**Hand-over note: driverless reach truck**

I visited a firm that sells warehouse automation to regional distributors. They want a reach truck that drives itself between the racks and that a seated driver can take over. They expect 150 a year.

**Loads.** 1,600 kg at a 600 mm load centre. The full load must go onto beams at 3,000 mm, and 900 kg onto the top beam at 7,400 mm. A pallet must move 70 mm to either side without the truck driving again.

**Pallets.** 1,000 mm wide and 1,200 mm deep, entered from the 1,000 mm side. The openings are 100 mm high and run from 50 to 400 mm either side of the middle. Goods stand up to 1,000 mm above the forks.

**Site.** Dry halls with flat floors, and people on foot. Aisles are 3.4 m wide, including 200 mm for clearance. Doors and the mezzanine leave 3,800 mm, and the truck must also stack onto a 2,000 mm beam under the mezzanine. Unladen mass is 4,000 kg at most. Position markers are already on the ceilings and racks.

**Duty.** 1.3 m/s travel and 0.35 m/s lift, both loaded. Four hours between charges at 20 full-height lifts an hour. Their chargers are 48 V, and charging must need no hands. A workshop crane must be able to take the battery out.

**Standards.** ISO 3691-1 and 3691-4, ISO 6055 for the guard, ISO 2328 class 2 for the forks, ISO 22915-3 for stability.

**Cost.** €48,000 to build, at most.

**Our means.** Sheet and plate cutting, bending, sawing, welding, turning, milling, painting and assembly in house. Outside we have foundries, forges, plastics and rubber moulders, gear cutters, hardeners, platers, extruders, and the usual hydraulic and electronic suppliers.

The designer's answer:

Sizes are in mm. x runs forward from the steering axis.

**What sizes the truck**

1. **Three load cases.**
   - Reached out with 1,600 kg, the load stands at x = 2,260. That is 875 ahead of the load axle: 1,600 × 9.81 × 0.875 = 13.7 kN m of tipping moment.
   - At full height the same load is 863 ahead of the rails: 13.5 kN m, or about 14.7 with forks and carriage.
   - Every cylinder must stand the 145 bar relief pressure.

**Turning in 3.4 m, stacking at 7.4 m**

2. **The whole mast moves.** With the mast in, the tail turns on 1,385 + 366 = 1,751 and the pallet's far corner on 1,092. With 200 clearance the aisle is 3,043. A mast fixed in the forward position needs 3,537 and loses. A scissor reach on the fork carriage would put extra mass and play at the top of the mast.

3. **Reach is 534.** The legs are 920 apart, so a 1,000 pallet can't pass between them. Reached out, the pallet starts at x = 1,690, which is 147 clear of the leg housings, and can go down to the floor. Drawn in, it rides above the legs.

4. **Three mast stages.** The top beam asks for forks at about 7,600. Two stages with our 2,760 stroke lift 5,520, and using the whole 3,800 door height adds only some 700. Three stages lift 2,735 + 5,520 = 8,255 and close to 3,448.

5. **The forks rise first.** The centre ram has a 75 plunger (4,418 mm²), and the two side rams have 50 plungers (3,927 mm² together). On estimated masses the centre ram lifts at about 88 bar and the side rams at 123, so the centre ram moves first. The forks rise about 2,300 before the backrest passes the mast top, which serves the mezzanine.

6. **Standard channel, not a special J section.** The cost aim decides this: 600 moving rails a year don't pay for their own rolls. A 25 × 30 track bar, butt welded through its thickness, makes the missing flange. At full lift 375 remains between outer head and middle foot rollers: 14.7 / 0.375 / 2 = 20 kN a roller, against 50 kN static for the smaller type. Under this load the welds of a 16 bar would see an estimated 115 to 130 MPa at every full lift. The stress falls with the square of the thickness, so 25 brings it to 47 to 53. Head rollers of 80 leave room for the bar: 25 + 80 = 105 in a channel of 109.

7. **Reach carriage.** Its rollers are 530 apart in the leg channels. The front pair carries about 28 kN each, against 80 kN static. The weaker stroke of the 50/30 cylinder pulls 16 kN at 130 bar. Rolling 3.2 t on a 4% slope takes about 2 kN.

**Holding and placing the pallet**

8. **Forks.** Bought forged forks, 100 × 45. Half the load at 600 gives 4.7 kN m / 33,750 mm³ = 140 MPa. They stand 255 to 355 from the middle, inside the pallet openings.

9. **Tilt and side shift.** The load puts 11.6 kN m on the tilt pins, and the 63 cylinder holds 14.2. The shifter moves 80 each way on bronze strips. At a friction of 0.15 it needs about 17 kN of its cylinder's 19, so the strips must stay greased.

**Power, ballast and grip**

10. **Drive.** A bought wheel gearbox of 17.96 : 1 and a 36 N m motor give about 610 N m after losses. Rolling 5.2 t at 2% resistance takes about 175. Designing our own gearbox for 150 a year would not meet the cost aim. A load on the forks takes weight off the drive wheel, so each load wheel has a 300 N m brake.

11. **Steering.** Unladen, about 20 kN stands on the wheel, and turning on the spot takes 0.6 × 20,000 × 0.0285 = 340 N m. The gearmotor and the 100 : 17 gear pair give 330 without end and 660 at the peak, which is enough for so short a turn.

12. **Oil.** The centre ram at 210 mm/s takes 56 l/min, and the 28 cm³ pump delivers 61.6 at 2,200 rpm before losses. At 123 bar it needs about 62 of the motor's 65 N m. That 5% rests on estimated masses: if the measured pressure is higher, a smaller pump must go in. 0.35 m/s needs only 46 l/min.

13. **Battery as ballast.** A 400 Ah pack weighs 230 kg. Its 25 mm steel case adds about 565 kg low behind the mast, where loose weights would need room of their own. The dash overlaps the battery, so it can't go straight up. It stands on a rolling cradle, which is pinned to the reach carriage and drawn out to the crane. A fused service inlet feeds the truck meanwhile.

**People near and on the truck**

14. **Seat.** The driver sits across the truck and sees both directions of travel. A polycarbonate screen keeps hands out of the mast.

15. **Protection.** Three floor-level scanners, a contact bumper and two stop buttons feed one safety controller. When it trips, the drive motor's brake and the load-holding valves close by springs, and the load wheel brakes, which need power, are switched on. If the supply fails, only the drive brake is left: its stopping distance with load and mast out must be worked out before release, and if it is too long, the wheel brakes changed to spring-applied ones. An upward camera reads the ceiling markers. The pallet camera faces the racks, but a load on the forks blocks its view; whether it reads their markers with empty forks must be tried.

16. **Lines that move.** Hoses and cables cross the reach stroke in flat loops. From the valve bank on the carriage, three hoses and a cable climb a fixed pole, pass over a sheave on the middle stage and go up a second pole on the inner stage. The sheave bends the 19 hose on a radius of 105; the hose allows 90.

**Making 150 a year**

- Chassis, guard, carriages, covers: laser-cut plate and sheet (plasma-cut from 40 thick), bent or rolled, welded, painted. Slots and odd outlines cost little; press tools don't pay.
- Mast and legs: sawn channel, drilled and reamed in jigs.
- Pins, sheaves, ram bases and glands: turned. Ram tubes and plungers: sawn from honed tube and ground bar; the plungers are chromed.
- Wheel hub and drive rim: sand-cast iron, which gives the hollows for brake and gearbox.
- Oil tank and steering pod: rotation-moulded. Console, motor cover and roof cover: vacuum-formed with 3° draft.
- Bought: motors, gearbox, pump, valves, cylinders, rollers, chains, forks, battery, controllers, sensors.

**Assembly and service**

1. Weld and paint the chassis; fit load wheels, drive unit, tank, pump and controllers.
2. Set the battery cradle on the legs, roll in the reach carriage with its cylinder, pin this to the chassis and fit the stops.
3. Nest the mast stages. Each head roller goes in after the next stage's foot rollers have passed, and its pin slides in from outside.
4. Crane the mast onto the reach carriage, bolt down the two blocks that hold its pins, and bolt its foot.
5. Fit tilt frame, forks, battery, covers, seat, sensors; fill, bleed, calibrate.

The truck is jacked up to change the drive wheel.

**Check against the brief**

| Target | Verdict |
|---|---|
| 1,600 kg at 3,000; 900 kg at 7,400 | To be tested. The load chart, mast out, allows 1,600 to 3,500 and 1,100 at the top |
| 70 side movement | Stroke met: 80. To be tested with the full load, which takes about 17 of the cylinder's 19 kN; if it stalls, the 50 bore must grow |
| Pallet openings | Met: forks 45 thick in 100, 255 to 355 within 50 to 400 |
| 3.4 m aisle | Met: 3,043 |
| 3,800 doors | Met: 3,448 |
| 2,000 beam under mezzanine | Met: forks at about 2,200, backrest at 3,305, mast at 3,448, under 3,800 |
| 4,000 kg | To be weighed. Planned 3,190; the pieces add up to about 3,580 |
| 1.3 m/s travel | To be tested: 500°/s on a 343 wheel is 1.5 |
| 0.35 m/s lift | To be tested: 0.42 planned |
| 4 h between charges | To be tested, and tight. An hour's lifts take 1.9 kWh (20 × 20 s at 350 A) and travel about 1.5, before the controls, from some 15 usable. Four hours leave about 350 W for controls and steering: add up their draw, and enlarge the pack if it is more |
| 48 V, hands-free charging | Open: the truck has contacts on the far side. The chargers need contacts to match, which the buyer must confirm |
| Battery out by crane | To be tested: once unpinned, the 356 long case must rise through 391 between screen and mast head |
| Standards | To be tested: stability (ISO 22915-3), the guard under falling loads (ISO 6055), brakes and safety functions (ISO 3691-1 and 3691-4). The fork frame has class 2's height, 407 |
| €48,000 | Not costed: needs suppliers' prices and our shop hours |

Weak spots, of which I accept the second only after its test:
- With the mast out, capacity falls with height, so the controller weighs each load and holds lift and reach to the chart.
- If a track-bar weld cracks, a raised load can fall forward. Its 47 to 53 MPa are an estimate, so rail and weld need a fatigue test before release.
- The fork frame has 35 each side between the legs, so the shifter must be centred before the forks come down. Off centre, the frame can land on a leg, slacken the lift chains and then drop, so the safety controller lets it in between the legs, from above or from the front, only while the shifter's stroke sensor reads centred.

design.py (build123d, millimetres) builds the pieces and their assembly, and ends with product, the parts list, where each made piece names the folder of its shop programs. Its other words: bodies: what moves as one, the first standing still; joins: how the copies of a body hold; joints: a tree, each at 0 in the pose drawn; stops: copies that meet at the end of a range; loops: pins that close a linkage; couples: gears, screws, belts and cables; rolls: how it runs on the floor; springs: their two ends; cables: drawn only; order: each copy with the way it comes from, and how far; show: about six seconds of the product at work; along: threaded on before the wire is fixed; carries: the load of its use; yearly: how many are made in a year; spec: the ratings, loads, sizes and flows of such a product; aside: pushed off its place meanwhile; drives: what moves each axis; tools: tool points with their payload; unit: two parts of one bought reducer or screw; harnesses: wires and cables with their ends, holds and runs, cut to length. Part 1 of 9:

FILE: design.py
"""Autonomous reach truck, 1.6 t: a seated moving-mast truck with a triplex mast, converted to run without a driver.

x runs toward the fork tips; the origin lies on the floor under the steering axis. "Near" is -y, "far" is +y.
The pieces of a weldment share its origin, and mast and fork carriage are sized fully lowered.
"""

import math
from functools import cache

from build123d import *


SIDES = (-1, 1)  # near, far
UP, DOWN, FORE, AFT, FAR, NEAR = (0, 0, 1), (0, 0, -1), (1, 0, 0), (-1, 0, 0), (0, 1, 0), (0, -1, 0)
PITCH = {3: 0.5, 4: 0.7, 5: 0.8, 6: 1, 8: 1.25, 10: 1.5, 12: 1.75, 14: 2, 16: 2, 18: 1.5, 20: 2.5, 22: 1.5}  # 18 and 22: oil fittings, DIN 3852
CLEAR = {3: 3.4, 4: 4.5, 5: 5.5, 6: 6.6, 8: 9, 10: 11, 12: 13.5, 14: 15.5, 16: 17.5, 20: 22}  # ISO 273
CAP_HEAD = {3: 5.5, 4: 7, 5: 8.5, 6: 10, 8: 13, 10: 16, 12: 18, 16: 24}  # ISO 4762
BUTTON_HEAD = {4: 7.6, 5: 9.5, 6: 10.5, 8: 14, 10: 17.5}  # ISO 7380
CIRCLIP = {20: (19, 1.2, 2.6), 25: (23.9, 1.2, 3), 40: (37.5, 1.75, 4.4)}  # DIN 471: groove, thickness, width

# Axes
REACH = 534
FREE_LIFT, MAIN_STROKE = 2735, 2760  # 8255 in all
RAISED = 795
TILT_UP, TILT_DOWN, SHIFT = 4, 1, 80  # the shifter is centred before the forks come down between the legs
PAYLOAD, LOAD_CENTRE = 1600, 600
# Load chart, for the 4 % slope of ISO 22915-3 with the mast's bend: 1600 kg to the top with the mast in; with it out, 1600 kg to 3500, 1400 to 5000, 1200 to 7000
# and 1100 to the top. The safety controller weighs the load by the lift pressure and holds lift and reach to the chart
RELIEF_BAR = 145

# Body and guard
HALF, TAIL_X, TAIL_R, TAIL_ANGLE, CORNER_R = 625, -205, 2700, 10, 145  # the body in plan
WALL_T, SKIRT_T, GUARD_T = 6, 12, 15
GROUND, LEG_TOP, SKIRT_TOP, WAIST = 70, 240, 270, 1120
BULK_X, BULK_T = 310, 15
BULK_REAR, LINING = BULK_X - BULK_T, HALF - WALL_T
SWEEP = [(-1040, 1119), (-975, 1114), (-900, 1088), (-800, 1020), (-700, 925), (-610, 825), (-510, 720), (-420, 645), (-290, 570), (-150, 520),
         (0, 493), (150, 482), (330, 480), (480, 482), (580, 525), (660, 660), (720, 850), (800, 1000), (900, 1085), (975, 1113), (1040, 1119)]  # the wall's top edge: way round from the tail, height
POST_X, POST_FLAT = -8, 20
POST_SLOT_W, POST_SLOT_Z = 84, (1500, 1880)
ROOF_Z, ROOF_BAND, ROOF_X, ROOF_BOW, GRID_T = 2110, 100, 410, 40, 10
ROOF_WINDOWS = [[(125, -65), (380, -65), (380, 115)], [(125, -15), (380, 165), (380, 385)], [(125, 55), (375, 445), (290, 555), (125, 150)],
                [(125, 245), (255, 568), (-40, 568), (-110, 520), (-121, 434), (125, 434)], [(-121, -434), (-110, -520), (-40, -568), (95, -568), (95, -434)]]  # none passes 150, ISO 6055
PANEL_X, PANEL_Z, VENT_X, VENT_Z = 597, (800, 1270), (70, 250), (1125, 1141)  # dark side panels
DASH_T, DASH_POSTS = 5, [(335, 565), (335, 95), (435, 565)]
SCREEN_T, SCREEN_HALF, SCREEN_KNEES, SCREEN_R, SCREEN_LEDGE = 5, 595, (1260, 1660), 60, (6, 30)
SCREEN_X, SCREEN_SCREWS = PANEL_X + SCREEN_LEDGE[0], [(y, WAIST + SCREEN_LEDGE[1] / 2) for y in (-520, 0, 520)]
HATCH_AT, HATCH_SIZE, HATCH_SCREWS = (405, 590), (216, 200), [(u, v) for u in (-94, 94) for v in (-86, 86)]
CABLE_COVER_X, CABLE_COVER_END, CABLE_COVER_STEPS = 255, 600, [(541, (484, 882)), (517, (888, 1116))]
CABLE_COVER_SCREWS = [(y - 13, z) for y, (low, high) in CABLE_COVER_STEPS for z in (low + 50, high - 90)]
DECK_Z, DECK_T, GUSSET_Y, GUSSET_T = 470, 25, 235, 15  # drive plate and its webs
FLOOR_T, FLOOR_SCREWS = 6, [(x, y) for x in (40, 260) for y in (200, 596)]
STABILISER_X, STABILISER_T, STABILISER_Z = (-10, 50), 40, (20, 150)

# Legs and load wheels
WHEELBASE, LOAD_D, LOAD_W, LOAD_Y, LOAD_HUB = 1385, 285, 105, 564.5, 225
LEG_IN, LEG_T, LEG_TIP, LEG_CAP, ARCH_X, TIP_TOP = 460, 12, 1540, 8, 1215, 270
LEG_OUT, ARCH = LINING + LEG_T, [(LEG_TIP, 312, 130), (1300, 312, 170)]
OVERALL_HALF, HOUSING_X, HOUSING_Z, HOUSING_T, SCAN_Z = 793.5, 958, 105, 3, 165
LEG_SCANNER, REAR_SCANNER, SCANNER_HOLES = (1462, 711), (-272, 0), [(u, v) for u in (-30, 30) for v in (-30, 30)]
WHEEL_BRAKE_HOLES, WHEEL_BRAKE_R, WHEEL_BRAKE_PIN, HUB_WEB = [(u, s * v) for u, v in ((55, 55), (-20, 75)) for s in SIDES], 78, 10, 20  # holes: up and along the leg
BRAKE_PIN_HOLE = 10.3  # the armature floats on its four pins
ARMATURE_Z, ARMATURE_SEAT, ARMATURE_SEAT_D, AIR_GAP, BRAKE_PIN_L = (16, 24), 8.5, 18, 0.3, 40  # from the middle of the hub
BRAKE_SPRING = dict(wire=1.6, outer=14.5, active_coils=5, free_length=26, fitted_length=BRAKE_PIN_L - ARMATURE_SEAT - HUB_WEB / 2)  # 28 N
AXLE_L, AXLE_CAP_D, AXLE_CAP_L, AXLE_CAP_FLOOR, WHEEL_SHIM_T = 129, 50, 21, 10, LINING - LOAD_Y - LOAD_W / 2  # the shim sets the air gap
HOUSING_SCREW_X, HOUSING_SCREW_Y, HOUSING_SCREW_Z = 936, 600, (130, 200)

# Bumper
BUMPER_X, BUMPER_HALF, BUMPER_END, BUMPER_TOP, BUMPER_T, EDGE_T = -366, 714, 955, 236, 4, 20
BUMPER_R, BUMPER_ANGLE, BUMPER_CORNER = 1250, 20, 340
APRON_Z, APRON_X, SCAN_SLOT_Z, SCAN_SLOT_HALF, SCAN_SLOT_WEB, EDGE_Z = 35, 600, (80, 135), 600, 460, (160, 215)
EDGE_SEAM_Z, EDGE_RAIL_T, EDGE_FOOT_T, EDGE_SLOT_T = 191, 14, 6, 2  # the rail's screw flange lies over the seam, the rubber under it
EDGE_SCREWS = [(465, 18), (130, 11), (950, 11), (1350, 11), (1720, 11)]  # way round from the tail, counterbore
BUMPER_DECK_T, BRACKET, BRACKET_T, BRACKET_HOLE = 6, 50, 8, 30
BRACKET_X, BRACKET_ROUND, HOUSING_KNOB_X, APRON_STRIP_H = (150, 400, 650, 850), 300, 995, 25

# Rails and rollers
TRACK, FLANGE = 109, 30
HEAVY_WALL, LIGHT_WALL, RAIL_GAP = 20, 16, 3  # outer stage and legs, moving stages
LEG_WEB, REACH_Z = LEG_IN + FLANGE + HEAVY_WALL, LEG_TOP - HEAVY_WALL - TRACK / 2
ROLLER_D, HEAD_ROLLER_D, ROLLER_W, SEAT, SHOULDER, PILOT = 108.4, 80, 30, 40, 1, 30
SIDE_ROLLER, HEAD_SIDE_ROLLER, SIDE_INSERT, KNOCK_OUT, SIDE_PLAY = (26, 20), (20, 14), (28, 22), 16, 0.5  # diameter and length
ROLLER_END, SIDE_REACH = SHOULDER + ROLLER_W, FLANGE + RAIL_GAP - SIDE_PLAY
WEAR_PLUG, WEAR_PLUG_L, WEAR_PLUG_PITCH, WEAR_PLUG_PLAY = 16, 14, 44, 0.3
PIN_FLANGE, PIN_FLANGE_T, PIN_CIRCLE = 76, 10, 58
HEAD_SEAT, JOURNAL = 35, 36  # head rollers, wrapped bushes ISO 3547
HEAD_SEAT_PLAY, HEAD_PIN_LEAD = 0.06, 0.5  # seat e7: a sliding fit also with the side roller's insert pressed in
BEARING_D, BEARING_W, TIGHT, SHIM_T = 80, 23, 0.02, 1.5  # 4208 and the interference of its seat; the shims leave 1 mm for the welded gap
BEARING_SEAT = BEARING_D - TIGHT

# Reach carriage
CHEEK_T, REACH_ROLLERS, REACH_NOSE = 25, (375, 905), 965
REACH_HALF = LEG_IN - RAIL_GAP
BEAM_X, BEAM_T, PAN_T = 665, 25, 10
UPRIGHT_Y, UPRIGHT_T, TRUNNION_Z, BLOCK_L, BLOCK_H, BLOCK_BOLTS = 345, 40, 700, 120, 90, 84
STOP_X, STOP_L, STOP_T, STOP_BOLTS = REACH_ROLLERS[1] + ROLLER_D / 2 + REACH, 40, 25, 56
REACH_CYLINDER_Y, REACH_CYLINDER_Z, REACH_SEAT_X = 385, 160, -132
LUG_REACH, LUG_T, LUG_GAP, CLEVIS = 32, 15, 32, 25
CLEVIS_GRIP, CLEVIS_SHIM_T = LUG_GAP + 2 * LUG_T + 3, 2.5  # 3 mm for the welded lugs' tolerance, shimmed to suit
FOOT_BOLT_Y = 225
HOOD_X, HOOD_Y, HOOD_Z, HOOD_R, SHELF_T, COVER_T = (800, 995), (-600, -450), (375, 555), 40, 10, 2
REACH_ENCODER = (900, -530)

# Mast
MAST_X, OUTER_Y, CLOSED, OUTER_TOP = 863, 335, 3448, 3345
MIDDLE_Y = OUTER_Y - HEAVY_WALL - FLANGE - RAIL_GAP
INNER_Y = MIDDLE_Y - LIGHT_WALL - FLANGE - RAIL_GAP
CARRIAGE_Y = INNER_Y - LIGHT_WALL - FLANGE - RAIL_GAP
OUTER_BACK, STAGE_BACK = MAST_X - TRACK / 2 - HEAVY_WALL, MAST_X - TRACK / 2 - LIGHT_WALL
BASE_TOP, STAGE_Z, FOOT_ROLLER_Z, OUTER_HEAD_Z, MIDDLE_HEAD_Z = 95, 100, 160, 3295, 3395
HEAD_OFFSET, TRACK_BAR_T, TRACK_BAR_Z, WELD_BEVEL = 12.8, 25, 240, 11.5
TRACK_BAR_X = MAST_X + HEAD_OFFSET - HEAD_ROLLER_D / 2 - 0.1
COLLAR_X, COLLAR_HALF, COLLAR_T, UPPER_COLLAR_T, COLLAR_Z, LOW_COLLAR_Z, APRON_H = 583, 360, 25, 50, 2690, 1580, 125
COLLAR_RIB_X, COLLAR_RIB_T, COLLAR_RIB_H = (706, 900), 20, 100
TIE_T, TIE_R = 10, 25
MIDDLE_TIE, MIDDLE_TIE_Z, MIDDLE_TIE_H = [(STAGE_BACK, 265), (720, 265), (625, 130)], 1500, 120  # its far half
INNER_TIE, INNER_TIE_Z, INNER_TIE_H = [(STAGE_BACK, 200), (730, 200), (665, 110)], (1350, 2980, 3295), 150
BAND_X, BAND_Y, BAND_T, BAND_R, BAND_Z, BAND_TOP, BAND_CHEEK_X, BAND_CHEEK_TOP = 575, 275, 25, 40, 3050, 3125, 662, 3300
INNER_FOOT_Z = (125, 175)
CHEEK_TAIL_X, CHEEK_TAIL_Z, OVER_TRAVEL, TOP_STOP = 797, (470, 560), 25, (15, 25, 100)
WIRE_ANCHOR_Z, WIRE_OUTLET = 3430, -5
RAM_X, RAM_Y, FREE_RAM_X = 748, 306, 766
MAIN_RAM = dict(rod=50, bore=56, tube=65, thread=64, head=76, stroke=MAIN_STROKE)
FREE_RAM = dict(rod=75, bore=82, tube=90, thread=86, head=100, stroke=FREE_LIFT / 2)  # larger than both main rams together, so it moves first: laden at 88 bar, they at 123
RAM_BASE, RAM_SPIGOT, RAM_PORT, GUIDE_L, SOCKET_L, THREAD_L, RELIEF_L, GLAND_L = 60, 6, 42, 60, 25, 24, 6, 30
PLUNGER_FOOT, RAM_BRACKET_Z, BLEED_Z = RAM_BASE + RAM_SPIGOT + GUIDE_L + 3, 1380, 35
ANCHOR_H, ANCHOR_NECK, ANCHOR_STUD, ADJUSTER_STUD, TAKE_UP = 75, 25, 48, 100, 23
GLAND_PITCH, SEAL_AT, WIPER_AT, WIPER_L, RAM_PAD_T, PAD_SCREWS = 1.5, 40, 54.5, 4, 40, [(730, 368), (770, 368)]
CHAIN_H, CHAIN_R, FREE_CHAIN_R, CHAIN_Y, MAIN_CHAIN_W, FREE_CHAIN_W = 18, 64, 68, 226.5, 30, 58  # LH1244 and LH1288
SHEAVE_X, SHEAVE_Z, SHEAVE_SHOULDER, SHEAVE_ARM_T = 706, 3215, 12, 15
STUB_D, STUB_COLLAR, STUB_WELD = 50, (58, 3), 10  # the stub stands out of the band for an 8 mm fillet all round
YOKE_Z, YOKE_T, YOKE_GAP, YOKE_CHEEK, FREE_SHEAVE_Z, YOKE_TOP = 1790, 25, 76, 12, 1900, 1985
HEAD_BOX_X, HEAD_BOX_END, HEAD_BOX_HALF, HEAD_BOX_Z, HEAD_SENSOR = 470, 623, 160, (3310, 3440), (520, 120)
HEAD_LID_FLANGE, HEAD_LID_SCREWS = 28, [(x, HEAD_BOX_Z[1] - 17) for x in (HEAD_BOX_X + 23, HEAD_BOX_END - 23)]
POLE, POLE_WALL, POLE_R, POLE_Y, MOVING_POLE_X, FIXED_POLE_X = 30, 4, 6, 415, 725, 920
MOVING_POLE_Z, FIXED_POLE_Z, POLE_STAYS, POLE_ARM_Z, POLE_FOOT_Z = 380, (780, 3240), (900, 1520, 2210, 2800), 3140, 400
HOSE_SHEAVE_AT, HOSE_SHEAVE_W, RAM_PAD_Y, HOSE_ARM_T = (910, 576, 3330), 68, 385, 15
HOSE_R, HOSE_RIM, MAST_LINES = 105, 118, (12, 7, 19, 12)
YOKE_HOSE_R, YOKE_RIM, YOKE_HOSE_Y, YOKE_PULLEY_W, CARRIAGE_LINES = 70, 86, 80.5, 60, (7, 12, 12)
GUIDE_ROLLER_D, GUIDE_ROLLER_Z, GUIDE_ROLLER_SPAN, GUIDE_BRACKET_T = 50, 3225, 316, 10
GUIDE_BRACKET_Y = HOSE_SHEAVE_AT[1] - HOSE_SHEAVE_W / 2 - 2
HEIGHT_ENCODER_Z = 1410

# Fork carriage, tilt frame and shifter
CARRIAGE_X, CARRIAGE_TOP, CARRIAGE_ROLLERS, ANCHOR_PLATE_Z, ANCHOR_PLATE_T = (815, 955), 700, (160, 290, 640), 320, 40
PIVOT, ARM_Y, BRIDGE_X, BRIDGE_Z = (990, 640), 143.5, 915, (400, 690)
SLIDE_X, SLIDE_T, SLIDE_H, SLIDE_HALF, UPPER_SLIDE_Z, LOWER_SLIDE_Z = 1001, 50, 80, 410, 373, 185
STRIP_L, STRIP_W, STRIP_T, STRIP_SCREWS, HOOK_Y, HOOK_W, HOOK_BOLTS = 250, 30, 5, 210, 285, 80, 44
FORK_FACE, FORK_L, FORK_W, FORK_T, FORK_SPAN, SHANK_TOP, HEEL_R = 1126, 1115, 100, 45, 710, 520, 25
FORK_TAPER, FORK_TIP_T, FORK_NOSE, FORK_TIP_W, SENSOR_NOSE = 635, 22, 135, 52, 35
FORK_TIP = FORK_FACE + FORK_L + SENSOR_NOSE
FORK_Y, FRAME_FACE = (FORK_SPAN - FORK_W) / 2, FORK_FACE - FORK_T
FRAME_T, FRAME_HALF, FRAME_Z, FRAME_H, FRAME_BAR, FRAME_STILE, LIP, LIP_ANGLE = 25, 425, 76, 407, 100, 140, 16, 20  # ISO 2328 class 2A
FRAME_BACK, FRAME_TOP = FRAME_FACE - FRAME_T, FRAME_Z + FRAME_H
TIP_SENSOR_L, TIP_SENSOR_SINK, TIP_SENSOR_Z, LEAD_GROOVE, LEAD_GROOVE_TOP = 50, 4, FORK_T - FORK_TIP_T / 2, 6, 160
FRAME_CLAMPS = [(u, v) for u in (-160, 160) for v in (-135, 135)]  # hold the frame on the mill
FORK_HOOK_W, HOOK_BODY, HOOK_Z, LATCH_X, NOTCH_Y = 50, 40, (122, 438), 1072, (205, 255, FORK_Y)
HOOK_JAW, HOOK_T, STRIP_SINK, HOOK_GRIP, HOOK_COUNTERBORE = FRAME_BACK - SLIDE_X + STRIP_T + 0.5, 19.5, 0.8, 60, 26
SHIFT_X, SHIFT_Z, SHIFT_FOOT_Y, SHIFT_LUG_Y, SHIFT_CAP, SHIFT_BOLTS = 1024, 290, CHEEK_T / 2 - ARM_Y, 300, 24, 56
INCLINOMETER_AT = (SLIDE_X + 20, -70)
BACKREST_X, BACKREST_Z, BACKREST_T, BACKREST_R, BACKREST_RAIL, BACKREST_BOLTS, SLATS = (1054, 1114), (330, 1150), 8, 90, 720, (360, 430), 6
LOAD_SENSOR_AT, LOAD_SENSOR_HOLES = (1084, 760), [(0, -20), (0, 20)]
TILT_TAIL, TILT_EYE = (847, ANCHOR_PLATE_Z - LUG_REACH), (SLIDE_X - LUG_REACH, 175)

# Drive unit
DRIVE_D, DRIVE_W, RIM_D, RIM_WEB, WHEEL_SPIGOT, WHEEL_CIRCLE, DRIVE_RATIO = 343, 114, 267, 20, 80, 120, 17.96
LAYSHAFT_Y, BEVEL_RATIO, HELICAL_Z = 88, 3.75, (350, 366)
PINION_BORE, PINION_KEY, ANGLE_SHAFT, ANGLE_GEAR_W = 20, (6, 12.8), 10, 20  # DIN 6885
ANGLE_HUB_D, ANGLE_HUB_L, ANGLE_GRUB_Z, WHEEL_GRUB_Z, GRUB_L, SHAFT_FLAT = 30, 34, 27, 9, 10, 0.5  # set screws on the sensors' shafts
MODULE, RING_TEETH, PINION_TEETH, GEAR_Z, GEAR_W, BACKLASH = 3, 100, 17, 380, 30, 0.2
GEAR_CENTRES = MODULE * (RING_TEETH + PINION_TEETH) / 2
SLEW_BORE, SLEW_RACE, SLEW_D, SLEW_INNER_CIRCLE, SLEW_OUTER_CIRCLE = 160, 232, 290, 195, 266
SLEW_SPIGOT, SLEW_SPIGOT_H, SLEW_RECESS, SLEW_RECESS_H = 244, 3, 200, 3.5  # centres the bearing on the drive motor
MOTOR_D, MOTOR_L, MOTOR_FLANGE, MOTOR_SPIGOT, MOTOR_CIRCLE, MOTOR_SHAFT = 186, 270, 14, 100, 216, 25
BRAKE_D, BRAKE_L, BRAKE_CIRCLE, ENCODER_HOLES = 165, 73, 145, [(0, -30), (0, 30)]
STEER_HOLES, STEER_SPIGOT, ANGLE_HOLES = [(u, v) for u in (-63, 63) for v in (-20, 20)], 60, [(0, -39), (0, 39)]
PHASE_PITCH, PHASE_X, PHASE_Z = 45, 122, 748

# Hydraulic supply
PUMP_AT, PUMP_MOTOR_L, BUFFER_H, BUFFER_CIRCLE, PUMP_L = (-10, -385), 320, 30, 230, 110
PUMP_HOLES = [(u, v) for u in (-35.7, 35.7) for v in (-48.1, 48.1)]  # European group 2 flange
TANK_X, TANK_Y, TANK_Z, TANK_WALL = (95, 295), (-590, -238), (80, 580), 5
FILTER_AT, FILLER_AT, SUCTION_AT, STRAP_Y, FILTER_TAIL = (160, -330), (160, -470), (PUMP_AT[1], 130), -555, 400
SUCTION_D, SUCTION_BORE, SUCTION_HOSE_D, SPIGOT_L, SUCTION_BEND, INLET_X = 38, 35, 48, 35, 57, -8
TANK_SPIGOT_L, TANK_SPIGOT_BORE, TANK_SPIGOT_R, CLAMP_BACK = 48, 30, 6, 14
SUCTION_START, SUCTION_TOP = TANK_X[0] - TANK_SPIGOT_R - 1, DECK_Z + BUFFER_H - PUMP_L - 2  # the ends of the hose
VALVE_AT, VALVE_SIZE, VALVE_HOLES = (80, 135), (175, 80, 120), [(u, v) for u in (-72, 72) for v in (-28, 28)]
ELBOW_Y, ELBOW_Z = 190, (115, 160)

# Battery
BATTERY_X, BATTERY_HALF, BATTERY_Z, CASE_T = (320, 676), 621, (310, 1105), 25
BATTERY_PANEL_X, BATTERY_PANEL_T, BATTERY_SCREWS = (316, 680), 4, [(412, 1068), (586, 1068)]
TRAY_EDGE = [(316, 315), (520, 315, 120), (595, 364, 120), (680, 364)]  # where tray cheek and orange panel meet
BEARER_W, BEARER, LOCK_Y, LOCK_T, LOCK_EYE, TRAY_SCREWS = 100, 60, 551, 10, (21, 145), (370, 620)
CRADLE_TIE_X, CRADLE_TIE_T, CRADLE_ROLLER_X, CRADLE_ROLLER_D, CRADLE_PIN_X, TONGUE_T = (380, 505), 15, (345, 630), 40, 720, 10
STUD_D, STUD_L, STUD_SHANK = 18, 36.5, 17.5  # cam roller KR40: a plain h7 shank, then M18 x 1.5
CRADLE_Z, CRADLE_PIN_Y = BATTERY_Z[0] - BEARER, (REACH_HALF - CHEEK_T / 2, 590)  # the pins' holes: over the reach carriage, over the leg
PACK_SIZE, PACK_SOCKETS, ISOLATOR_AT, ISOLATOR_D = (304, 1188, 620), [(-170, 515), (480, 400)], (498, 880), 80
DOCK_NOSE, DOCK_T, DOCK_HOLES, DOCK_PILOT = (76, 48, 71), 16, [(-50, 22), (50, 22)], (-36, -12)
DOCK_HOOD, DOCK_LEADS, DOCK_STUDS = 72, [(x, 8, 60) for x in (2, 42)], [(0, -20), (0, 20)]  # minus and plus of the battery plug and of the charging plug
LID_SCREWS = [(x, y) for x in (332.5, 663.5) for y in (-450, 450)]

# Driver's place
SHELL_T, BONNET_T, POD_T, DRAFT, BLEND, INSERT_D, INSERT_HEAD = 3, 4, 5, 3, 5, 7, 1.5
COVER_Z, COVER_STEPS, COVER_END = 480, (650, 762, 860), 277
SEAT_X, SEAT_W, SEAT_SCREWS, SEAT_HANGERS = 80, 400, [(x, y) for x in (-30, 190) for y in (-300, 20)], (-300, -140, 20)
SEAT_BRACKET_T, SEAT_PAN_T, SEAT_BACK_Y, SEAT_LEAN = 8, 5, -425, 11
CONSOLE_X, CONSOLE_TOP, LEVERS, STOP_AT = (296, 596), 1212, [(385, 160), (385, 225)], (385, 470)
KEY_AT, DIRECTION_AT, SEAT_SOCKET = (350, 380), (350, 290), (120, -150, 0)
COWL_X, HORN_AT = 456, (344, 1262)
POD_X, WHEEL_AT, HAND_WHEEL_D = 108, (345, 1378), 200
POD_SCREWS, ARM_SCREWS = ([(s * u, z) for s in SIDES for u, z in rows] for rows in (((22, 1105), (66, 1235)), ((30, 1152), (30, 1235))))  # from the pod's middle
STEERING_ARM_W, STEERING_ARM_T, STEERING_ARM_Z, COLUMN_D, COLUMN_NECK, COLUMN_BORE, POD_PLAY, POD_WINDOW_R = 100, 12, (1136, 1330), 88, 55, 45, 2, 5
POD_SEAT = (LINING - WALL_T - WHEEL_AT[0], 0)
POD_ROWS = [(0, -102, 102, 1060, 1368, (3.4, 2.5), 1282), (50, -108, 108, 1060, 1385, (3.2, 2.4), 1290), (105, -112, 112, 1075, 1398, (3.2, 2.1), 1310),
            (160, -112, 112, 1150, 1388, (3.5, 2), 1322), (220, -110, 110, 1232, 1366, (4, 2), 1328), (290, -104, 104, 1285, 1360, (4, 2.2), 1332),
            (378, -98, 98, 1300, 1358, (4, 2.5), 1334)]  # from the side panel inward: way, width, height, fullness, widest line
PEDALS = [(100, 480), (215, 480), (-15, 480)]  # brake, drive, dead man

# Automation
HANGER_T, HANGER_X, HANGER_Z, HANGER_SCREWS, HANGER_SCREW_Z = 5, 545, 1810, (30, 135, 240), 2035
HANGER_Y = LINING - GUARD_T
HANGER_SLOTS, HANGER_SLOT_W, HANGER_SLOT_Z = [55 + 62 * k for k in range(5)], 42, (1872, 1966)
BOX_X, BOX_Z, BOX_R = 345, (1686, 2000), 35
BOX_HALF, BOX_SCREWS = HANGER_Y - HANGER_T, [(y, z) for y in (-520, 0, 520) for z in (1702, 1984)]
DISPLAY_AT, COMPUTER_AT, COMPUTER_HOLES = (190, 1833), (455, -250), [(u, v) for u in (-55, 55) for v in (-95, 95)]
LAMP_AT, START_AT, ESTOP_AT, AERIAL_AT = (492, 1945), (492, 1835), (492, 1738), (500, -540)
CAB_LAMP_AT, CAB_LAMP_HOLES, BOX_FACE_SCREWS = (10, 1922), [(-62, 0), (62, 0)], [(540, 1938), (525, 1908), (430, 1908), (25, 1742)]
JBOX_X, JBOX_Z, JBOX_DEEP, JBOX_GLANDS, JBOX_PASS = (-4, 385), (1676, 1862), 84, (30, 75), (364, 1770)
JBOX_SCREWS, JBOX_LID_SCREWS = [(30, 1835), (310, 1835)], (60, 320)
BOARD_AT, BOARD_SIZE, BOARD_HOLES, STANDOFF = (225, 1770), (160, 100), [(u, v) for u in (-74, 0, 74) for v in (-44, 44)], 10
ROOF_UNIT_X, ROOF_UNIT_H, ROOF_UNIT_SCREWS = -15, 86, [(x, y) for x in (-70, 40) for y in (-374, 374)]
CAMERA_D, CAMERA_H, CAMERA_HOLES = 104, 135, [(0, -62), (0, 62)]
SOUNDERS, GRILLE_Z, GRILLE_HOLE = [(-65, s * 272) for s in SIDES], ROOF_Z + 31, 5
ROOF_BOX_X, ROOF_BOX_Y, ROOF_BOX_H, ROOF_BOX_SCREWS = (125, 380), (-510, -110), 118, [(x, y) for x in (165, 340) for y in (-526, -94)]
ROOF_LID_EAVE, ROOF_LID_H, ROOF_LID_SCREWS = 8, 18, [(x, y) for x in (150, 355) for y in (-485, -135)]
IMU_AT, ROOF_SPOTS = (250, -330), [(-160, -40), (-147, -350)]
ROOF_AIM = Plane((-62, 0, 62), FAR, (-0.8, 0, -0.6))  # camera and spot look down ahead of the tail
SMALL_HOLES = [(-36, 0), (36, 0)]  # feet of the small sensors

# Electrics
INVERTER_AT, INVERTER_HOLES = [(0, 665), (PUMP_AT[1], 699)], [(u, v) for u in (-83, 83) for v in (-60, 60)]
CONTACTOR_AT, CONTACTOR_HOLES = (-192, 690), [(u, v) for u in (-65, 65) for v in (-95, 95)]
STEER_CONTROL_AT, MODULE_HOLES = (5, 528), [(-68, 0), (68, 0)]
CONVERTER_AT, SAFETY_AT, FUSE_BOX_AT, FUSE_BOX_PLUG = (190, 330), (-20, 330), (515, 300), (46, 0, 42)
INLET_AT, INLET_SIZE, SERVICE_TERMINAL = (-505, 1050), (54, 80, 25), (-52, 60, 36)
FAN_AT, FAN_HOLES = (-533, 700), [(u, v) for u in (-41, 41) for v in (-41, 41)]
CHARGER_AT, CHARGER_HOLES = (145, 395), [(u, v) for u in (-120, 120) for v in (-52, 52)]
BAR_SCREWS = [(u, v) for u in (-65, 65) for v in (-32, 32)]
SELECTOR_AT, HUB_AT, HEAD_HUB_X, FREE_ENCODER = (-20, 480), (-50, 665), 500, (866, -80)
BUS_LEVELS, INVERTER_PLUG = (-30, 8), (45, 45)
PANEL_STUDS = {"battery -": (-20, -85), "battery +": (20, -85), "drive -": (-38, -55), "drive +": (-38, -17), "pump -": (38, -21), "pump +": (38, 17)}
SAFETY_SOCKETS = dict(zip(("steering encoder", "mast", "brake pedal", "drive pedal", "console", "hand wheel", "edge", "far scanner", "near scanner", "rear scanner"), ((x, y) for y in (0, -28) for x in range(-48, 49, 24))))
SAFETY_SOCKETS.update({"speed": (-48, -56), "seat": (-24, -56), "wheel brakes": (48, -56), "dead-man pedal": (48, 28), "actuator supply": (20, 28), "valves": (0, -56)})
SAFETY_PLUG, HUB_SOCKETS, SCANNER_SOCKET = (-30, 28), (-45, -15, 15, 45), (60, 14, 80)
COMPUTER_SOCKETS = {"supply": (-40, -115, 60), "bus": (-10, -115, 35), "roof camera": (-50, 115, 70), "inertial unit": (-25, 115, 70), "obstacle camera": (-50, 115, 40),
                    "spot lamp": (-25, 115, 40), "sounders": (0, 115, 70), "display": (40, 115, 45), "cab lamp": (40, 115, 72), "aerial": (45, -115, 60)}

# Oil ports and cable ways
VALVE_PORTS = {"pressure": ((87.5, -20, 60), FORE, 18), "return": ((87.5, 25, 60), FORE, 18), "near ram": ((87.5, 2, 14.5), FORE, 18), "far ram": ((-72, 0, 120), UP, 18),
               "reach out": ((-87.5, 25, 80), AFT, 14), "reach in": ((-87.5, 25, 110), AFT, 14), "free ram": ((-30, 40, 45), FAR, 18), "carriage A": ((-30, 40, 18), FAR, 14),
               "carriage B": ((-30, 40, 72), FAR, 14)}
VALVE_SOCKETS, PRESSURE_PORT = [(70, 40, 100), (70, 40, 50), (70, 40, 22), (0, 40, 45), (-35, 40, 104), (70, 40, 75)], (35, 40, 104)
RAM_ELBOW, REACH_PORTS, TILT_PORTS, SHIFT_PORTS, SHIFT_PORT_WAY = 80, (48, 78), (52, 96), (208, 236), (0, 0.5**0.5, 0.5**0.5)
SELECTOR_PORTS = {"A": ((-20, 35, 30), FAR), "B": ((20, 35, 30), FAR), "tilt out": ((-22, -35, 16), NEAR), "tilt in": ((-22, -35, 44), NEAR),
                  "shift out": ((50, 15, 16), FORE), "shift in": ((50, 15, 44), FORE)}
MAST_CABLE_HOLE, SKIRT_HOLE, EDGE_LEAD, HOUSING_HOLE, CONSOLE_HOLE = (290, 228), (-560, 195), (90, 175.5), (660, 200), (560, 1150)
ROOF_CABLE_HOLES, ROOF_LEAD, DECK_HOLES, FLOOR_HOLE = [(ROOF_UNIT_X, 0), IMU_AT], (-4, 70), [(175, -178), (245, 112)], (272, 560)
POD_OUTLET, BOX_TOP_HOLE, SHELF_HOLE, LEAD_HOLE = (50, 0), (405, -30), (870, -412), 25
UPRIGHT_CLIP, LEG_CLIPS, HANGER_L, HANGER_CLIP, LOOP_Y, RIVET_NUT_HEAD = (800, 300), [(250, 185), (760, 185)], 118, 103, 78, 1.5
TIE_BACK, TIE_ARM, YOKE_CLIP_Y, CARRIAGE_CLIP_Z = INNER_TIE[2][0] + TIE_T, INNER_TIE[0][1] - TIE_T, CARRIAGE_Y - CHEEK_T - HANGER_CLIP, 440
HANGERS = {  # bundle, root of the lug, the way it faces, the way it runs, the side that the bundle lies on
    "lift high": (20, (TIE_BACK, -LOOP_Y, INNER_TIE_Z[1] + 128), FORE, DOWN, NEAR),
    "lift low": (20, (TIE_BACK, -LOOP_Y, INNER_TIE_Z[0] + 198), FORE, DOWN, NEAR),
    "down high": (24, (FREE_RAM_X, TIE_ARM, INNER_TIE_Z[1] + 20), NEAR, UP, AFT),
    "down low": (24, (FREE_RAM_X, TIE_ARM, INNER_TIE_Z[0] + 120), NEAR, UP, AFT),
    "yoke fixed": (31, (TIE_BACK, YOKE_CLIP_Y, INNER_TIE_Z[0] + 120), FORE, UP, FAR),
    "yoke moving": (31, (FREE_RAM_X + YOKE_HOSE_R + 19, CARRIAGE_Y - CHEEK_T, CARRIAGE_CLIP_Z), AFT, NEAR, FAR),
}
FLAT_CLIPS = {sum(lines): max(lines) for lines in (MAST_LINES, CARRIAGE_LINES)}  # width and height of the eye
HOSE_CLIP_X, HOSE_CLIP_Y = HOSE_SHEAVE_AT[0] - max(MAST_LINES) / 2 - 3, HOSE_SHEAVE_AT[1] - sum(MAST_LINES) / 2 - 9
CLIPS = {  # piece, bundle, place of the screw, the way it points, the side that the bundle lies on
    **{f"trunk {k}": ("Bulkhead", d, (BULK_REAR, y, 830), AFT, DOWN) for k, (d, y) in enumerate(((20, -490), (20, -250), (20, -110), (20, 40)))},
    "trunk foot": ("Bulkhead", 20, (BULK_REAR, 138, 580), AFT, NEAR),
    "guard foot": ("Bulkhead", 17, (BULK_REAR, -590, 950), AFT, FAR),
    "guard": ("Near side panel", 17, (35, WALL_T - LINING, 1215), FAR, AFT),
    **{f"dash {k}": ("Bulkhead", 13, (BULK_REAR, FLOOR_HOLE[1] + 16, z), AFT, NEAR) for k, z in enumerate((920, 600))},
    "pressure": ("Bulkhead", 20, (BULK_REAR, -30, 150), AFT, UP),
    "return": ("Bulkhead", 20, (BULK_REAR, -10, 310), AFT, UP),
    "reach loop": ("Bulkhead", 13, (BULK_X, 190, MAST_CABLE_HOLE[1]), FORE, DOWN),
    **{f"{name} leg {k}": ("Leg plate", 10, (x, s * LEG_OUT, z), (0, s, 0), UP) for name, s in (("near", -1), ("far", 1)) for k, (x, z) in enumerate(LEG_CLIPS)},
    **{f"tail {k}": ("Bumper deck", d, (x, y, BUMPER_TOP - BUMPER_DECK_T), DOWN, way) for k, (d, x, y, way) in enumerate(((13, -234, 200, FORE), (10, -226, -200, FORE), (10, -204, -480, FORE)))},
    "roof": ("Roof grid", 17, (300, -95, ROOF_Z - GRID_T), DOWN, FAR),
    "near upright": ("Reach upright", 10, (UPRIGHT_CLIP[0], -UPRIGHT_Y - UPRIGHT_T, UPRIGHT_CLIP[1]), NEAR, DOWN),
    "near rail": ("Near outer rail", 6, (MAST_X + 40, -OUTER_Y, 1000), NEAR, FORE),
    "far upright": ("Reach upright", 32, (UPRIGHT_CLIP[0], UPRIGHT_Y + UPRIGHT_T, UPRIGHT_CLIP[1]), FAR, DOWN),
    **{f"riser {k}": ("Fixed pole", 32, (FIXED_POLE_X + POLE / 2 + RIVET_NUT_HEAD, POLE_Y, z), FORE, FAR) for k, z in enumerate(range(820, 2801, 486))},
    "pole arm": ("Pole arm", 50, (HOSE_CLIP_X + HOSE_R, HOSE_CLIP_Y, POLE_ARM_Z), FORE, FAR),
    "pole foot": ("Foot arm", 50, (HOSE_CLIP_X - HOSE_R, HOSE_CLIP_Y, POLE_FOOT_Z), FORE, FAR),
    **{f"pole {k}": ("Moving pole", 32, (MOVING_POLE_X, POLE_Y + POLE / 2 + RIVET_NUT_HEAD, z), FAR, AFT) for k, z in enumerate(range(520, 3251, 546))},
    **{name: ("Loop hanger", d, tuple(Vector(root) + Vector(run) * HANGER_CLIP + Vector(way) * SHELF_T), way, lies) for name, (d, root, way, run, lies) in HANGERS.items()},
    **{f"bridge {k}": ("Carriage bridge", 24, (BRIDGE_X, y, z), AFT, FAR) for k, (y, z) in enumerate(((-20, CARRIAGE_CLIP_Z), (80, 660)))},
    "bridge lead": ("Carriage bridge", 6, (BRIDGE_X, FREE_ENCODER[1] + 10, 640), AFT, NEAR),
}
POLE_CLIPS = [name for name, clip in CLIPS.items() if clip[0] in ("Fixed pole", "Moving pole")]
PLATE_CLIPS = [name for name in CLIPS if name not in POLE_CLIPS]

# The load
PALLET, PALLET_DECK, CRATE = (1200, 1000), 22, (400, 600, 320)
CRATE_LAYER = [*((x, -200, FORE) for x in (200, 600, 1000)), *((x, 300, FAR) for x in (300, 900))]


# Sketching


def top(z=0):
    """Sketch in x, y; it extrudes upward."""
    return Plane.XY.offset(z)


def side(y=0):
    """Sketch in x, z; it extrudes toward -y."""
    return Plane.XZ.offset(-y)


def front(x=0):
    """Sketch in y, z; it extrudes toward +x."""
    return Plane.YZ.offset(x)


def facing(point, way, across=None):
    return Plane(point, across or (NEAR if abs(way[0]) > 0.5 else FORE), way)


def at(point, way=UP, across=None):
    """The place of a copy whose z runs along way and whose x runs across."""
    return Location(facing(point, way, across))


def pane(u, v, r=0):
    return [(u[0], v[0], r), (u[1], v[0], r), (u[1], v[1], r), (u[0], v[1], r)]


def span(size, middle=0):
    return (middle - size / 2, middle + size / 2)


def circle(d, count, start=0):
    turns = [math.radians(start + 360 * k / count) for k in range(count)]
    return [(d / 2 * math.cos(a), d / 2 * math.sin(a)) for a in turns]


def moved(spots, to):
    return [(u + to[0], v + to[1]) for u, v in spots]


def both_halves(half):
    return [*half, *((u, -v, *r) for u, v, *r in reversed(half))]


def path(corners, closed=False):
    """Lines through corners (u, v) or (u, v, radius)."""
    points, stops = [Vector(c[0], c[1]) for c in corners], []
    for k, (corner, p) in enumerate(zip(corners, points)):
        if len(corner) > 2 and corner[2]:
            a, b = (points[k - 1] - p).normalized(), (points[(k + 1) % len(points)] - p).normalized()
            half = math.acos(a.dot(b)) / 2
            reach = corner[2] / math.tan(half)
            stops.append([p + a * reach, p + (a + b).normalized() * (corner[2] / math.sin(half) - corner[2]), p + b * reach])
        else:
            stops.append([p])
    edges = []
    for here, then in zip(stops, stops[1:] + stops[:closed]):
        if len(here) == 3:
            edges.append(Edge.make_three_point_arc(*here))
        if (then[0] - here[-1]).length > 1e-6:
            edges.append(Edge.make_line(here[-1], then[0]))
    return Wire(edges)


def outline(plane, corners):
    area = sum(a[0] * b[1] - a[1] * b[0] for a, b in zip(corners, [*corners[1:], corners[0]]))
    return plane * Face(path(corners if area > 0 else corners[::-1], True))


def inset(corners, d, closed=False):
    """The parallel that lies d to the left."""
    points, out = [Vector(c[0], c[1]) for c in corners], []
    for k, (corner, p) in enumerate(zip(corners, points)):
        a, b = (p - points[k - 1]).normalized(), (points[(k + 1) % len(points)] - p).normalized()
        a, b = (a, b) if closed or 0 < k < len(points) - 1 else (b, b) if k == 0 else (a, a)
        q = p + Vector(-a.Y - b.Y, a.X + b.X) * (d / (1 + a.dot(b)))
        out.append((q.X, q.Y, corner[2] - math.copysign(1, a.cross(b).Z) * d if len(corner) > 2 and corner[2] else 0))
    return out


def strip(plane, corners, t):
    """The section of a bent sheet; the metal lies to the left of the corners."""
    return outline(plane, [*corners, *inset(corners, t)[::-1]])


def station(wire, s):
    """The point that lies s past the middle of a path, and the way to its left."""
    k = 0.5 + s / wire.length
    way = wire.tangent_at(k)
    return wire.position_at(k), Vector(-way.Y, way.X)


def plan(x=BULK_X):
    """The body's outline from the far side round the tail to the near side."""
    lean = math.radians(TAIL_ANGLE)
    apex = TAIL_X - TAIL_R * (1 / math.cos(lean) - 1)
    corner = apex + HALF * math.tan(lean)
    return [(x, HALF), (corner, HALF, CORNER_R), (apex, 0, TAIL_R), (corner, -HALF, CORNER_R), (x, -HALF)]


def bumper_plan():
    lean, half = math.radians(BUMPER_ANGLE), BUMPER_HALF - EDGE_T
    apex = BUMPER_X + EDGE_T - BUMPER_R * (1 / math.cos(lean) - 1)
    corner = apex + half * math.tan(lean)
    return [(BUMPER_END, half), (corner, half, BUMPER_CORNER), (apex, 0, BUMPER_R), (corner, -half, BUMPER_CORNER), (BUMPER_END, -half)]


def gear_outline(teeth):
    """Involute teeth, 20 degrees, the first on +x."""
    pitch = MODULE * teeth / 2
    base, root, tip = pitch * math.cos(math.radians(20)), pitch - 1.25 * MODULE, pitch + MODULE
    low, edges = max(base, root), []

    def roll(r):
        a = math.acos(min(base / r, 1))
        return math.tan(a) - a

    def flank(k, s, r):
        a = 2 * math.pi * k / teeth + s * ((math.pi * MODULE / 2 - BACKLASH) / 2 / pitch + roll(pitch) - roll(r))
        return (r * math.cos(a), r * math.sin(a))

    for k in range(teeth):
        for s in SIDES:
            edges.append(Edge.make_three_point_arc(*(flank(k, s, r) for r in (low, pitch, tip))))
            if base > root:
                edges.append(Edge.make_line(flank(k, s, root), flank(k, s, low)))
        edges.append(Edge.make_three_point_arc(*(flank(k, s, tip) for s in (-1, 0, 1))))
        edges.append(Edge.make_line(flank(k, 1, root), flank(k + 1, -1, root)))
    return Face(Wire(edges))


# Features


def block(x, y, z, r=0, mode=Mode.ADD):
    extrude(outline(top(z[0]), pane(x, y, r)), z[1] - z[0], mode=mode)


def window(plane, corners, depth):
    extrude(outline(plane, corners), depth, mode=Mode.SUBTRACT)


def boss(plane, spots, d, height, mode=Mode.ADD):
    with Locations(*(plane.location * Pos(u, v, height / 2) for u, v in spots)):
        Cylinder(d / 2, abs(height), mode=mode)


def holes(plane, spots, d, depth):
    boss(plane, spots, d, depth, Mode.SUBTRACT)


def turned(corners, plane=Plane.XY, mode=Mode.ADD):
    """A profile of (radius, height), revolved about the plane's normal."""
    revolve(plane * outline(Plane.XZ, corners), Axis(plane.origin, plane.z_dir), mode=mode)


def blind(point, way, d, depth):
    """A drilled hole with the drill's point."""
    turned([(0, 0), (d / 2, 0), (d / 2, depth), (0, depth + 0.3 * d)], facing(point, way), Mode.SUBTRACT)


def blind_thread(point, way, d, depth):
    blind(point, way, d - PITCH[d], depth + 2.5 * PITCH[d])
    holes(facing(point, way), [(0, 0)], d, depth)


def countersunk(point, way, d, depth, sink=0):
    r, mouth = CLEAR[d] / 2, 1.12 * d + sink  # ISO 10642
    turned([(0, 0), (mouth, 0), (r, mouth - r), (r, depth), (0, depth)], facing(point, way), Mode.SUBTRACT)


def insert_holes(seats, depth):
    """For rivet nuts in a plastic wall, their low heads flush."""
    r = INSERT_D / 2
    for seat in seats:
        turned([(0, 0), (r + INSERT_HEAD, 0), (r, -INSERT_HEAD), (r, -depth), (0, -depth)], seat, Mode.SUBTRACT)


def hexagon(plane, flats, height, mode=Mode.ADD):
    extrude(outline(plane, circle(flats / math.cos(math.pi / 6), 6)), height, mode=mode)


def nipple(point, way, d=18, length=25):
    """A 24 degree cone stud, ISO 8434-1."""
    hexagon(facing(point, way), d + 4, 10)
    boss(facing(point, way), [(0, 0)], d, length)
    holes(facing(point, way), [(0, 0)], min(d - 8, 8), length)


def socket(point, way, d=12, length=12):
    """An M12 or M8 socket, IEC 61076-2."""
    boss(facing(point, way), [(0, 0)], d + 4, 3)
    boss(facing(point, way), [(0, 0)], d, length)
    turned(pane((d / 2 - 2.5, d / 2 - 1.5), (3, length)), facing(point, way), Mode.SUBTRACT)


def terminal(point, way, d=8):
    boss(facing(point, way), [(0, 0)], 2.5 * d, 8)
    boss(facing(point, way), [(0, 0)], d, 8 + 2 * d)


def tray(plane, u, v, depth, t, feet=0):
    """A sheet with four walls folded up; with feet, the two walls along u turn out again."""
    r, relief = 2 * t, 2 * t + 1
    ends = [[(v[0], depth)], [(v[1], depth)]]
    if feet:
        ends = [[(v[0] - feet, depth - t), (v[0], depth - t, t)], [(v[1], depth - t, t), (v[1] + feet, depth - t)]]
    extrude(plane * strip(front(u[0] + relief), [*ends[0], (v[0], 0, r), (v[1], 0, r), *ends[1]], t), u[1] - u[0] - 2 * relief)
    extrude(plane * strip(side(v[1] - relief), [(u[0], depth), (u[0], 0, r), (u[1], 0, r), (u[1], depth)], t), v[1] - v[0] - 2 * relief)
    for wall in (u[0], u[1] - t):  # the end walls close the corners
        extrude(plane * outline(front(wall), pane(v, (relief + t, depth))), t)


def tier(corners, floor, crest, edge, wall):
    """One drafted, round-edged rise of a formed cover. crest: its height, or its top line in y, z from far to near."""
    with BuildPart() as rise:
        line = [(700, crest), (-700, crest)] if isinstance(crest, int) else crest
        extrude(outline(top(floor - 15), inset(corners, wall, True)), max(c[1] for c in line) - floor + 20, taper=DRAFT)
        extrude(outline(front(-400), [*inset(line, wall), (line[-1][0], floor - 20), (line[0][0], floor - 20)]), 1200, mode=Mode.INTERSECT)
        rim = [e for f in rise.faces() if f.normal_at().Z > 0.3 for e in f.edges()]
        fillet([e for e in rim if rim.count(e) == 1], edge - wall)
    return rise.part


def blend(cover, wall):
    """Rounds the creases where a cover's tiers meet."""
    foot, sides = cover.part.bounding_box().min.Z, {}
    for face in cover.faces():
        for edge in face.edges():
            sides.setdefault(edge, []).append(face.normal_at(edge @ 0.5))
    fillet([edge for edge, ways in sides.items() if ways[0].dot(ways[-1]) < 0.999 and (edge @ 0.5).Z > foot + 1], BLEND + wall)

def section(x, y0, y1, z0, z1, above, below, mid):
    """Points on a full oval across x, widest at mid."""
    points = []
    for c, s in circle(2, 28, 180 / 28):
        power, high = (above, z1 - mid) if s > 0 else (below, mid - z0)
        r = (abs(c) ** power + abs(s) ** power) ** (-1 / power)
        points.append(Vector(x, (y0 + y1) / 2 + (y1 - y0) / 2 * r * c, mid + high * r * s))
    return points


def closing(row, depth, dome):
    """Rows that close an end: as a dome, or flat with a round edge."""
    x, y0, y1, z0, z1, above, below, mid = row
    rows = []
    for f in (0.15, 0.3, 0.5, 0.7, 0.87, 0.97, 1):
        k, edge = (f, 0) if dome else (1, abs(depth) * (1 - f))
        rows.append((x + depth * (math.sqrt(1 - 0.15**2) - math.sqrt(1 - f * f)), y0 * k + edge, y1 * k - edge, mid + (z0 - mid) * k + edge, mid + (z1 - mid) * k - edge, above, below, mid))
    return rows


def evenly(rows, count=64):
    """Rows at even steps, on curves that don't overshoot the given ones."""
    steps = [math.hypot(b[0] - a[0], max(abs(v - u) for u, v in zip(a[1:5], b[1:5]))) for a, b in zip(rows, rows[1:])]
    rates = [[(v - u) / h for u, v in zip(a, b)] for a, b, h in zip(rows, rows[1:], steps)]
    slopes = [rates[0], *([2 * p * q / (p + q) if p * q > 0 else 0 for p, q in zip(a, b)] for a, b in zip(rates, rates[1:])), rates[-1]]
    for i in range(count):
        s, k = i * sum(steps) / (count - 1), 0
        while k < len(steps) - 1 and s > steps[k]:
            s, k = s - steps[k], k + 1
        t, h = s / steps[k], steps[k]
        yield [(1 + 2 * t) * (1 - t) ** 2 * a + t * (1 - t) ** 2 * h * p + t * t * (3 - 2 * t) * b + t * t * (t - 1) * h * q for a, b, p, q in zip(rows[k], rows[k + 1], slopes[k], slopes[k + 1])]


def sculpted(rows, start, end, wall=0):
    """A smooth body along x, or with wall the room inside it. start, end: (depth, dome)."""
    rows = [(*r[:5], *r[5], r[6]) for r in rows]
    rings, wires = [section(*r) for r in evenly([*closing(rows[0], *start), *rows[1:-1], *closing(rows[-1], -end[0], end[1])[::-1]])], []
    for before, ring, after in zip([rings[0], *rings], rings, [*rings[1:], rings[-1]]):
        ways = [(after[k] - before[k]).cross(ring[(k + 1) % len(ring)] - ring[k - 1]).normalized() for k in range(len(ring))]
        if ring is before or ring is after:
            ways = [Vector(1 if ring is before else -1, way.Y / 2, way.Z / 2) for way in ways]
        wires.append(Wire([Edge.make_spline([p + way * wall for p, way in zip(ring, ways)], periodic=True, parameters=list(range(len(ring) + 1)))]))
    return Solid.make_loft(wires)


# Chassis and guard


def clip_holes(piece, depth, origin=(0, 0, 0), d=6):
    """The holes for the cable clips on a piece."""
    for on, _, point, way, _ in CLIPS.values():
        if on == piece:
            holes(facing(Vector(point) - origin, way), [(0, 0)], d, -depth)


def make_bulkhead():
    face = front(BULK_REAR)
    with BuildPart() as plate:
        extrude(outline(face, pane((-LINING, LINING), (GROUND, WAIST))), BULK_T)
        for y, z in PACK_SOCKETS:  # battery plugs
            window(face, pane(span(84, y), span(56, z), 10), BULK_T)
            holes(face, moved(DOCK_HOLES, (y, z)), 6, BULK_T)
        window(face, pane(span(76, REACH_CYLINDER_Y), (REACH_CYLINDER_Z - 40, REACH_CYLINDER_Z + 56), 30), BULK_T)
        holes(face, [FAN_AT], 88, BULK_T)
        holes(face, [MAST_CABLE_HOLE], 32, BULK_T)
        holes(face, [(ELBOW_Y, z) for z in ELBOW_Z], 22, BULK_T)
        holes(face, [(y, COVER_STEPS[2] + 45) for y in SEAT_HANGERS], 10, BULK_T)
        holes(face, [(STRAP_Y, TANK_Z[1] + 26)], 8, BULK_T)
        for spot in INVERTER_AT:
            holes(face, moved(INVERTER_HOLES, spot), 6, BULK_T)
        holes(face, moved(CONTACTOR_HOLES, CONTACTOR_AT) + moved(MODULE_HOLES, STEER_CONTROL_AT) + moved(MODULE_HOLES, FUSE_BOX_AT), 6, BULK_T)
        holes(face, moved(SMALL_HOLES, INLET_AT), 5, BULK_T)
        holes(face, moved(FAN_HOLES, FAN_AT), 4, BULK_T)
        window(face, pane(span(HATCH_SIZE[0] - 60, HATCH_AT[0]), span(HATCH_SIZE[1] - 60, HATCH_AT[1]), 20), BULK_T)
        holes(face, moved(HATCH_SCREWS, HATCH_AT) + CABLE_COVER_SCREWS, 5, BULK_T)
        clip_holes("Bulkhead", BULK_T)
    return plate.part


def make_hatch():
    with BuildPart() as plate:
        block(span(HATCH_SIZE[0]), span(HATCH_SIZE[1]), (0, COVER_T), 4)
        holes(top(), HATCH_SCREWS, CLEAR[5], COVER_T)
    return plate.part


def make_cable_cover():
    x, foot = CABLE_COVER_X, BULK_REAR - COVER_T
    with BuildPart() as cover:
        for y, (low, high) in CABLE_COVER_STEPS:
            extrude(strip(top(low), [(x, CABLE_COVER_END), (x, y, 2 * COVER_T), (foot, y, COVER_T), (foot, y - 22)], COVER_T), high - low)
        (y, (_, low)), (_, (high, _)) = CABLE_COVER_STEPS
        block((x, x + COVER_T), (y + 6, CABLE_COVER_END), (low, high))
        holes(front(foot), CABLE_COVER_SCREWS, CLEAR[5], COVER_T)
    return cover.part


def half_skirt(keep):
    """The skirt is rolled in two halves, which meet in a seam at the tail."""
    extrude(strip(top(GROUND), inset(plan(BULK_REAR), WALL_T), SKIRT_T), SKIRT_TOP - GROUND)
    split(bisect_by=Plane.XZ, keep=keep)


def make_near_skirt():
    with BuildPart() as skirt:
        half_skirt(Keep.TOP)
    return skirt.part


def make_far_skirt():
    with BuildPart() as skirt:
        half_skirt(Keep.BOTTOM)
        point, inward = station(path(plan()), SKIRT_HOLE[0])
        holes(facing((point.X, point.Y, SKIRT_HOLE[1]), tuple(inward), UP), [(0, 0)], 40, 30)  # scanner cables
    return skirt.part


def sweep_cutter():
    """All that lies above the wall's top edge, square to the wall all the way round."""
    wall, edge, gates = path(plan(BULK_X + 20)), Edge.make_spline(SWEEP), []
    for k in range(91):
        spot = edge.position_at(k / 90)
        point, inward = station(wall, -spot.X)
        gates.append(Wire.make_polygon([point + inward * d + Vector(0, 0, z) for d, z in ((-10, spot.Y), (16, spot.Y), (16, WAIST + 50), (-10, WAIST + 50))]))
    return Solid.make_loft(gates)


def make_body_wall():
    with BuildPart() as wall:
        extrude(strip(top(LEG_TOP), plan(), WALL_T), WAIST + 10 - LEG_TOP)
        add(sweep_cutter(), mode=Mode.SUBTRACT)
        holes(side(HALF), moved(CHARGER_HOLES, CHARGER_AT), 6, WALL_T)
        window(side(HALF), pane(span(110, CHARGER_AT[0] - 40), span(90, CHARGER_AT[1]), 12), WALL_T)
    return wall.part


def post_path():
    start, corner, apex = inset(plan(POST_X), WALL_T)[:3]
    way = (Vector(apex[:2]) - Vector(corner[:2])).normalized()
    reach = corner[2] * math.tan(math.radians(45 - TAIL_ANGLE / 2))
    end = Vector(corner[:2]) + way * (reach + POST_FLAT)
    return [start, corner, (end.X, end.Y)], (corner[0] + reach, HALF - CORNER_R)


def make_far_post():
    corners, centre = post_path()
    turn = math.radians(135 - TAIL_ANGLE / 2)
    spoke = Plane((*centre, 0), (-math.sin(turn), math.cos(turn), 0), (math.cos(turn), math.sin(turn), 0))
    slot = path(pane(span(POST_SLOT_W), POST_SLOT_Z, 28), True)
    widened = [spoke.offset(k * 122) * slot.transform_geometry(Matrix([[k, 0, 0, 0], [0, 1, 0, 0], [0, 0, 1, 0]])) for k in (0.8, 1.25)]
    with BuildPart() as post:
        extrude(strip(top(SKIRT_TOP), corners, GUARD_T), ROOF_Z - SKIRT_TOP)
        add(Solid.make_loft(widened, True), mode=Mode.SUBTRACT)  # the sight slot fans out as the plate is rolled
    return post.part


def make_near_post():
    with BuildPart() as post:
        mirror(make_far_post(), Plane.XZ)
    return post.part
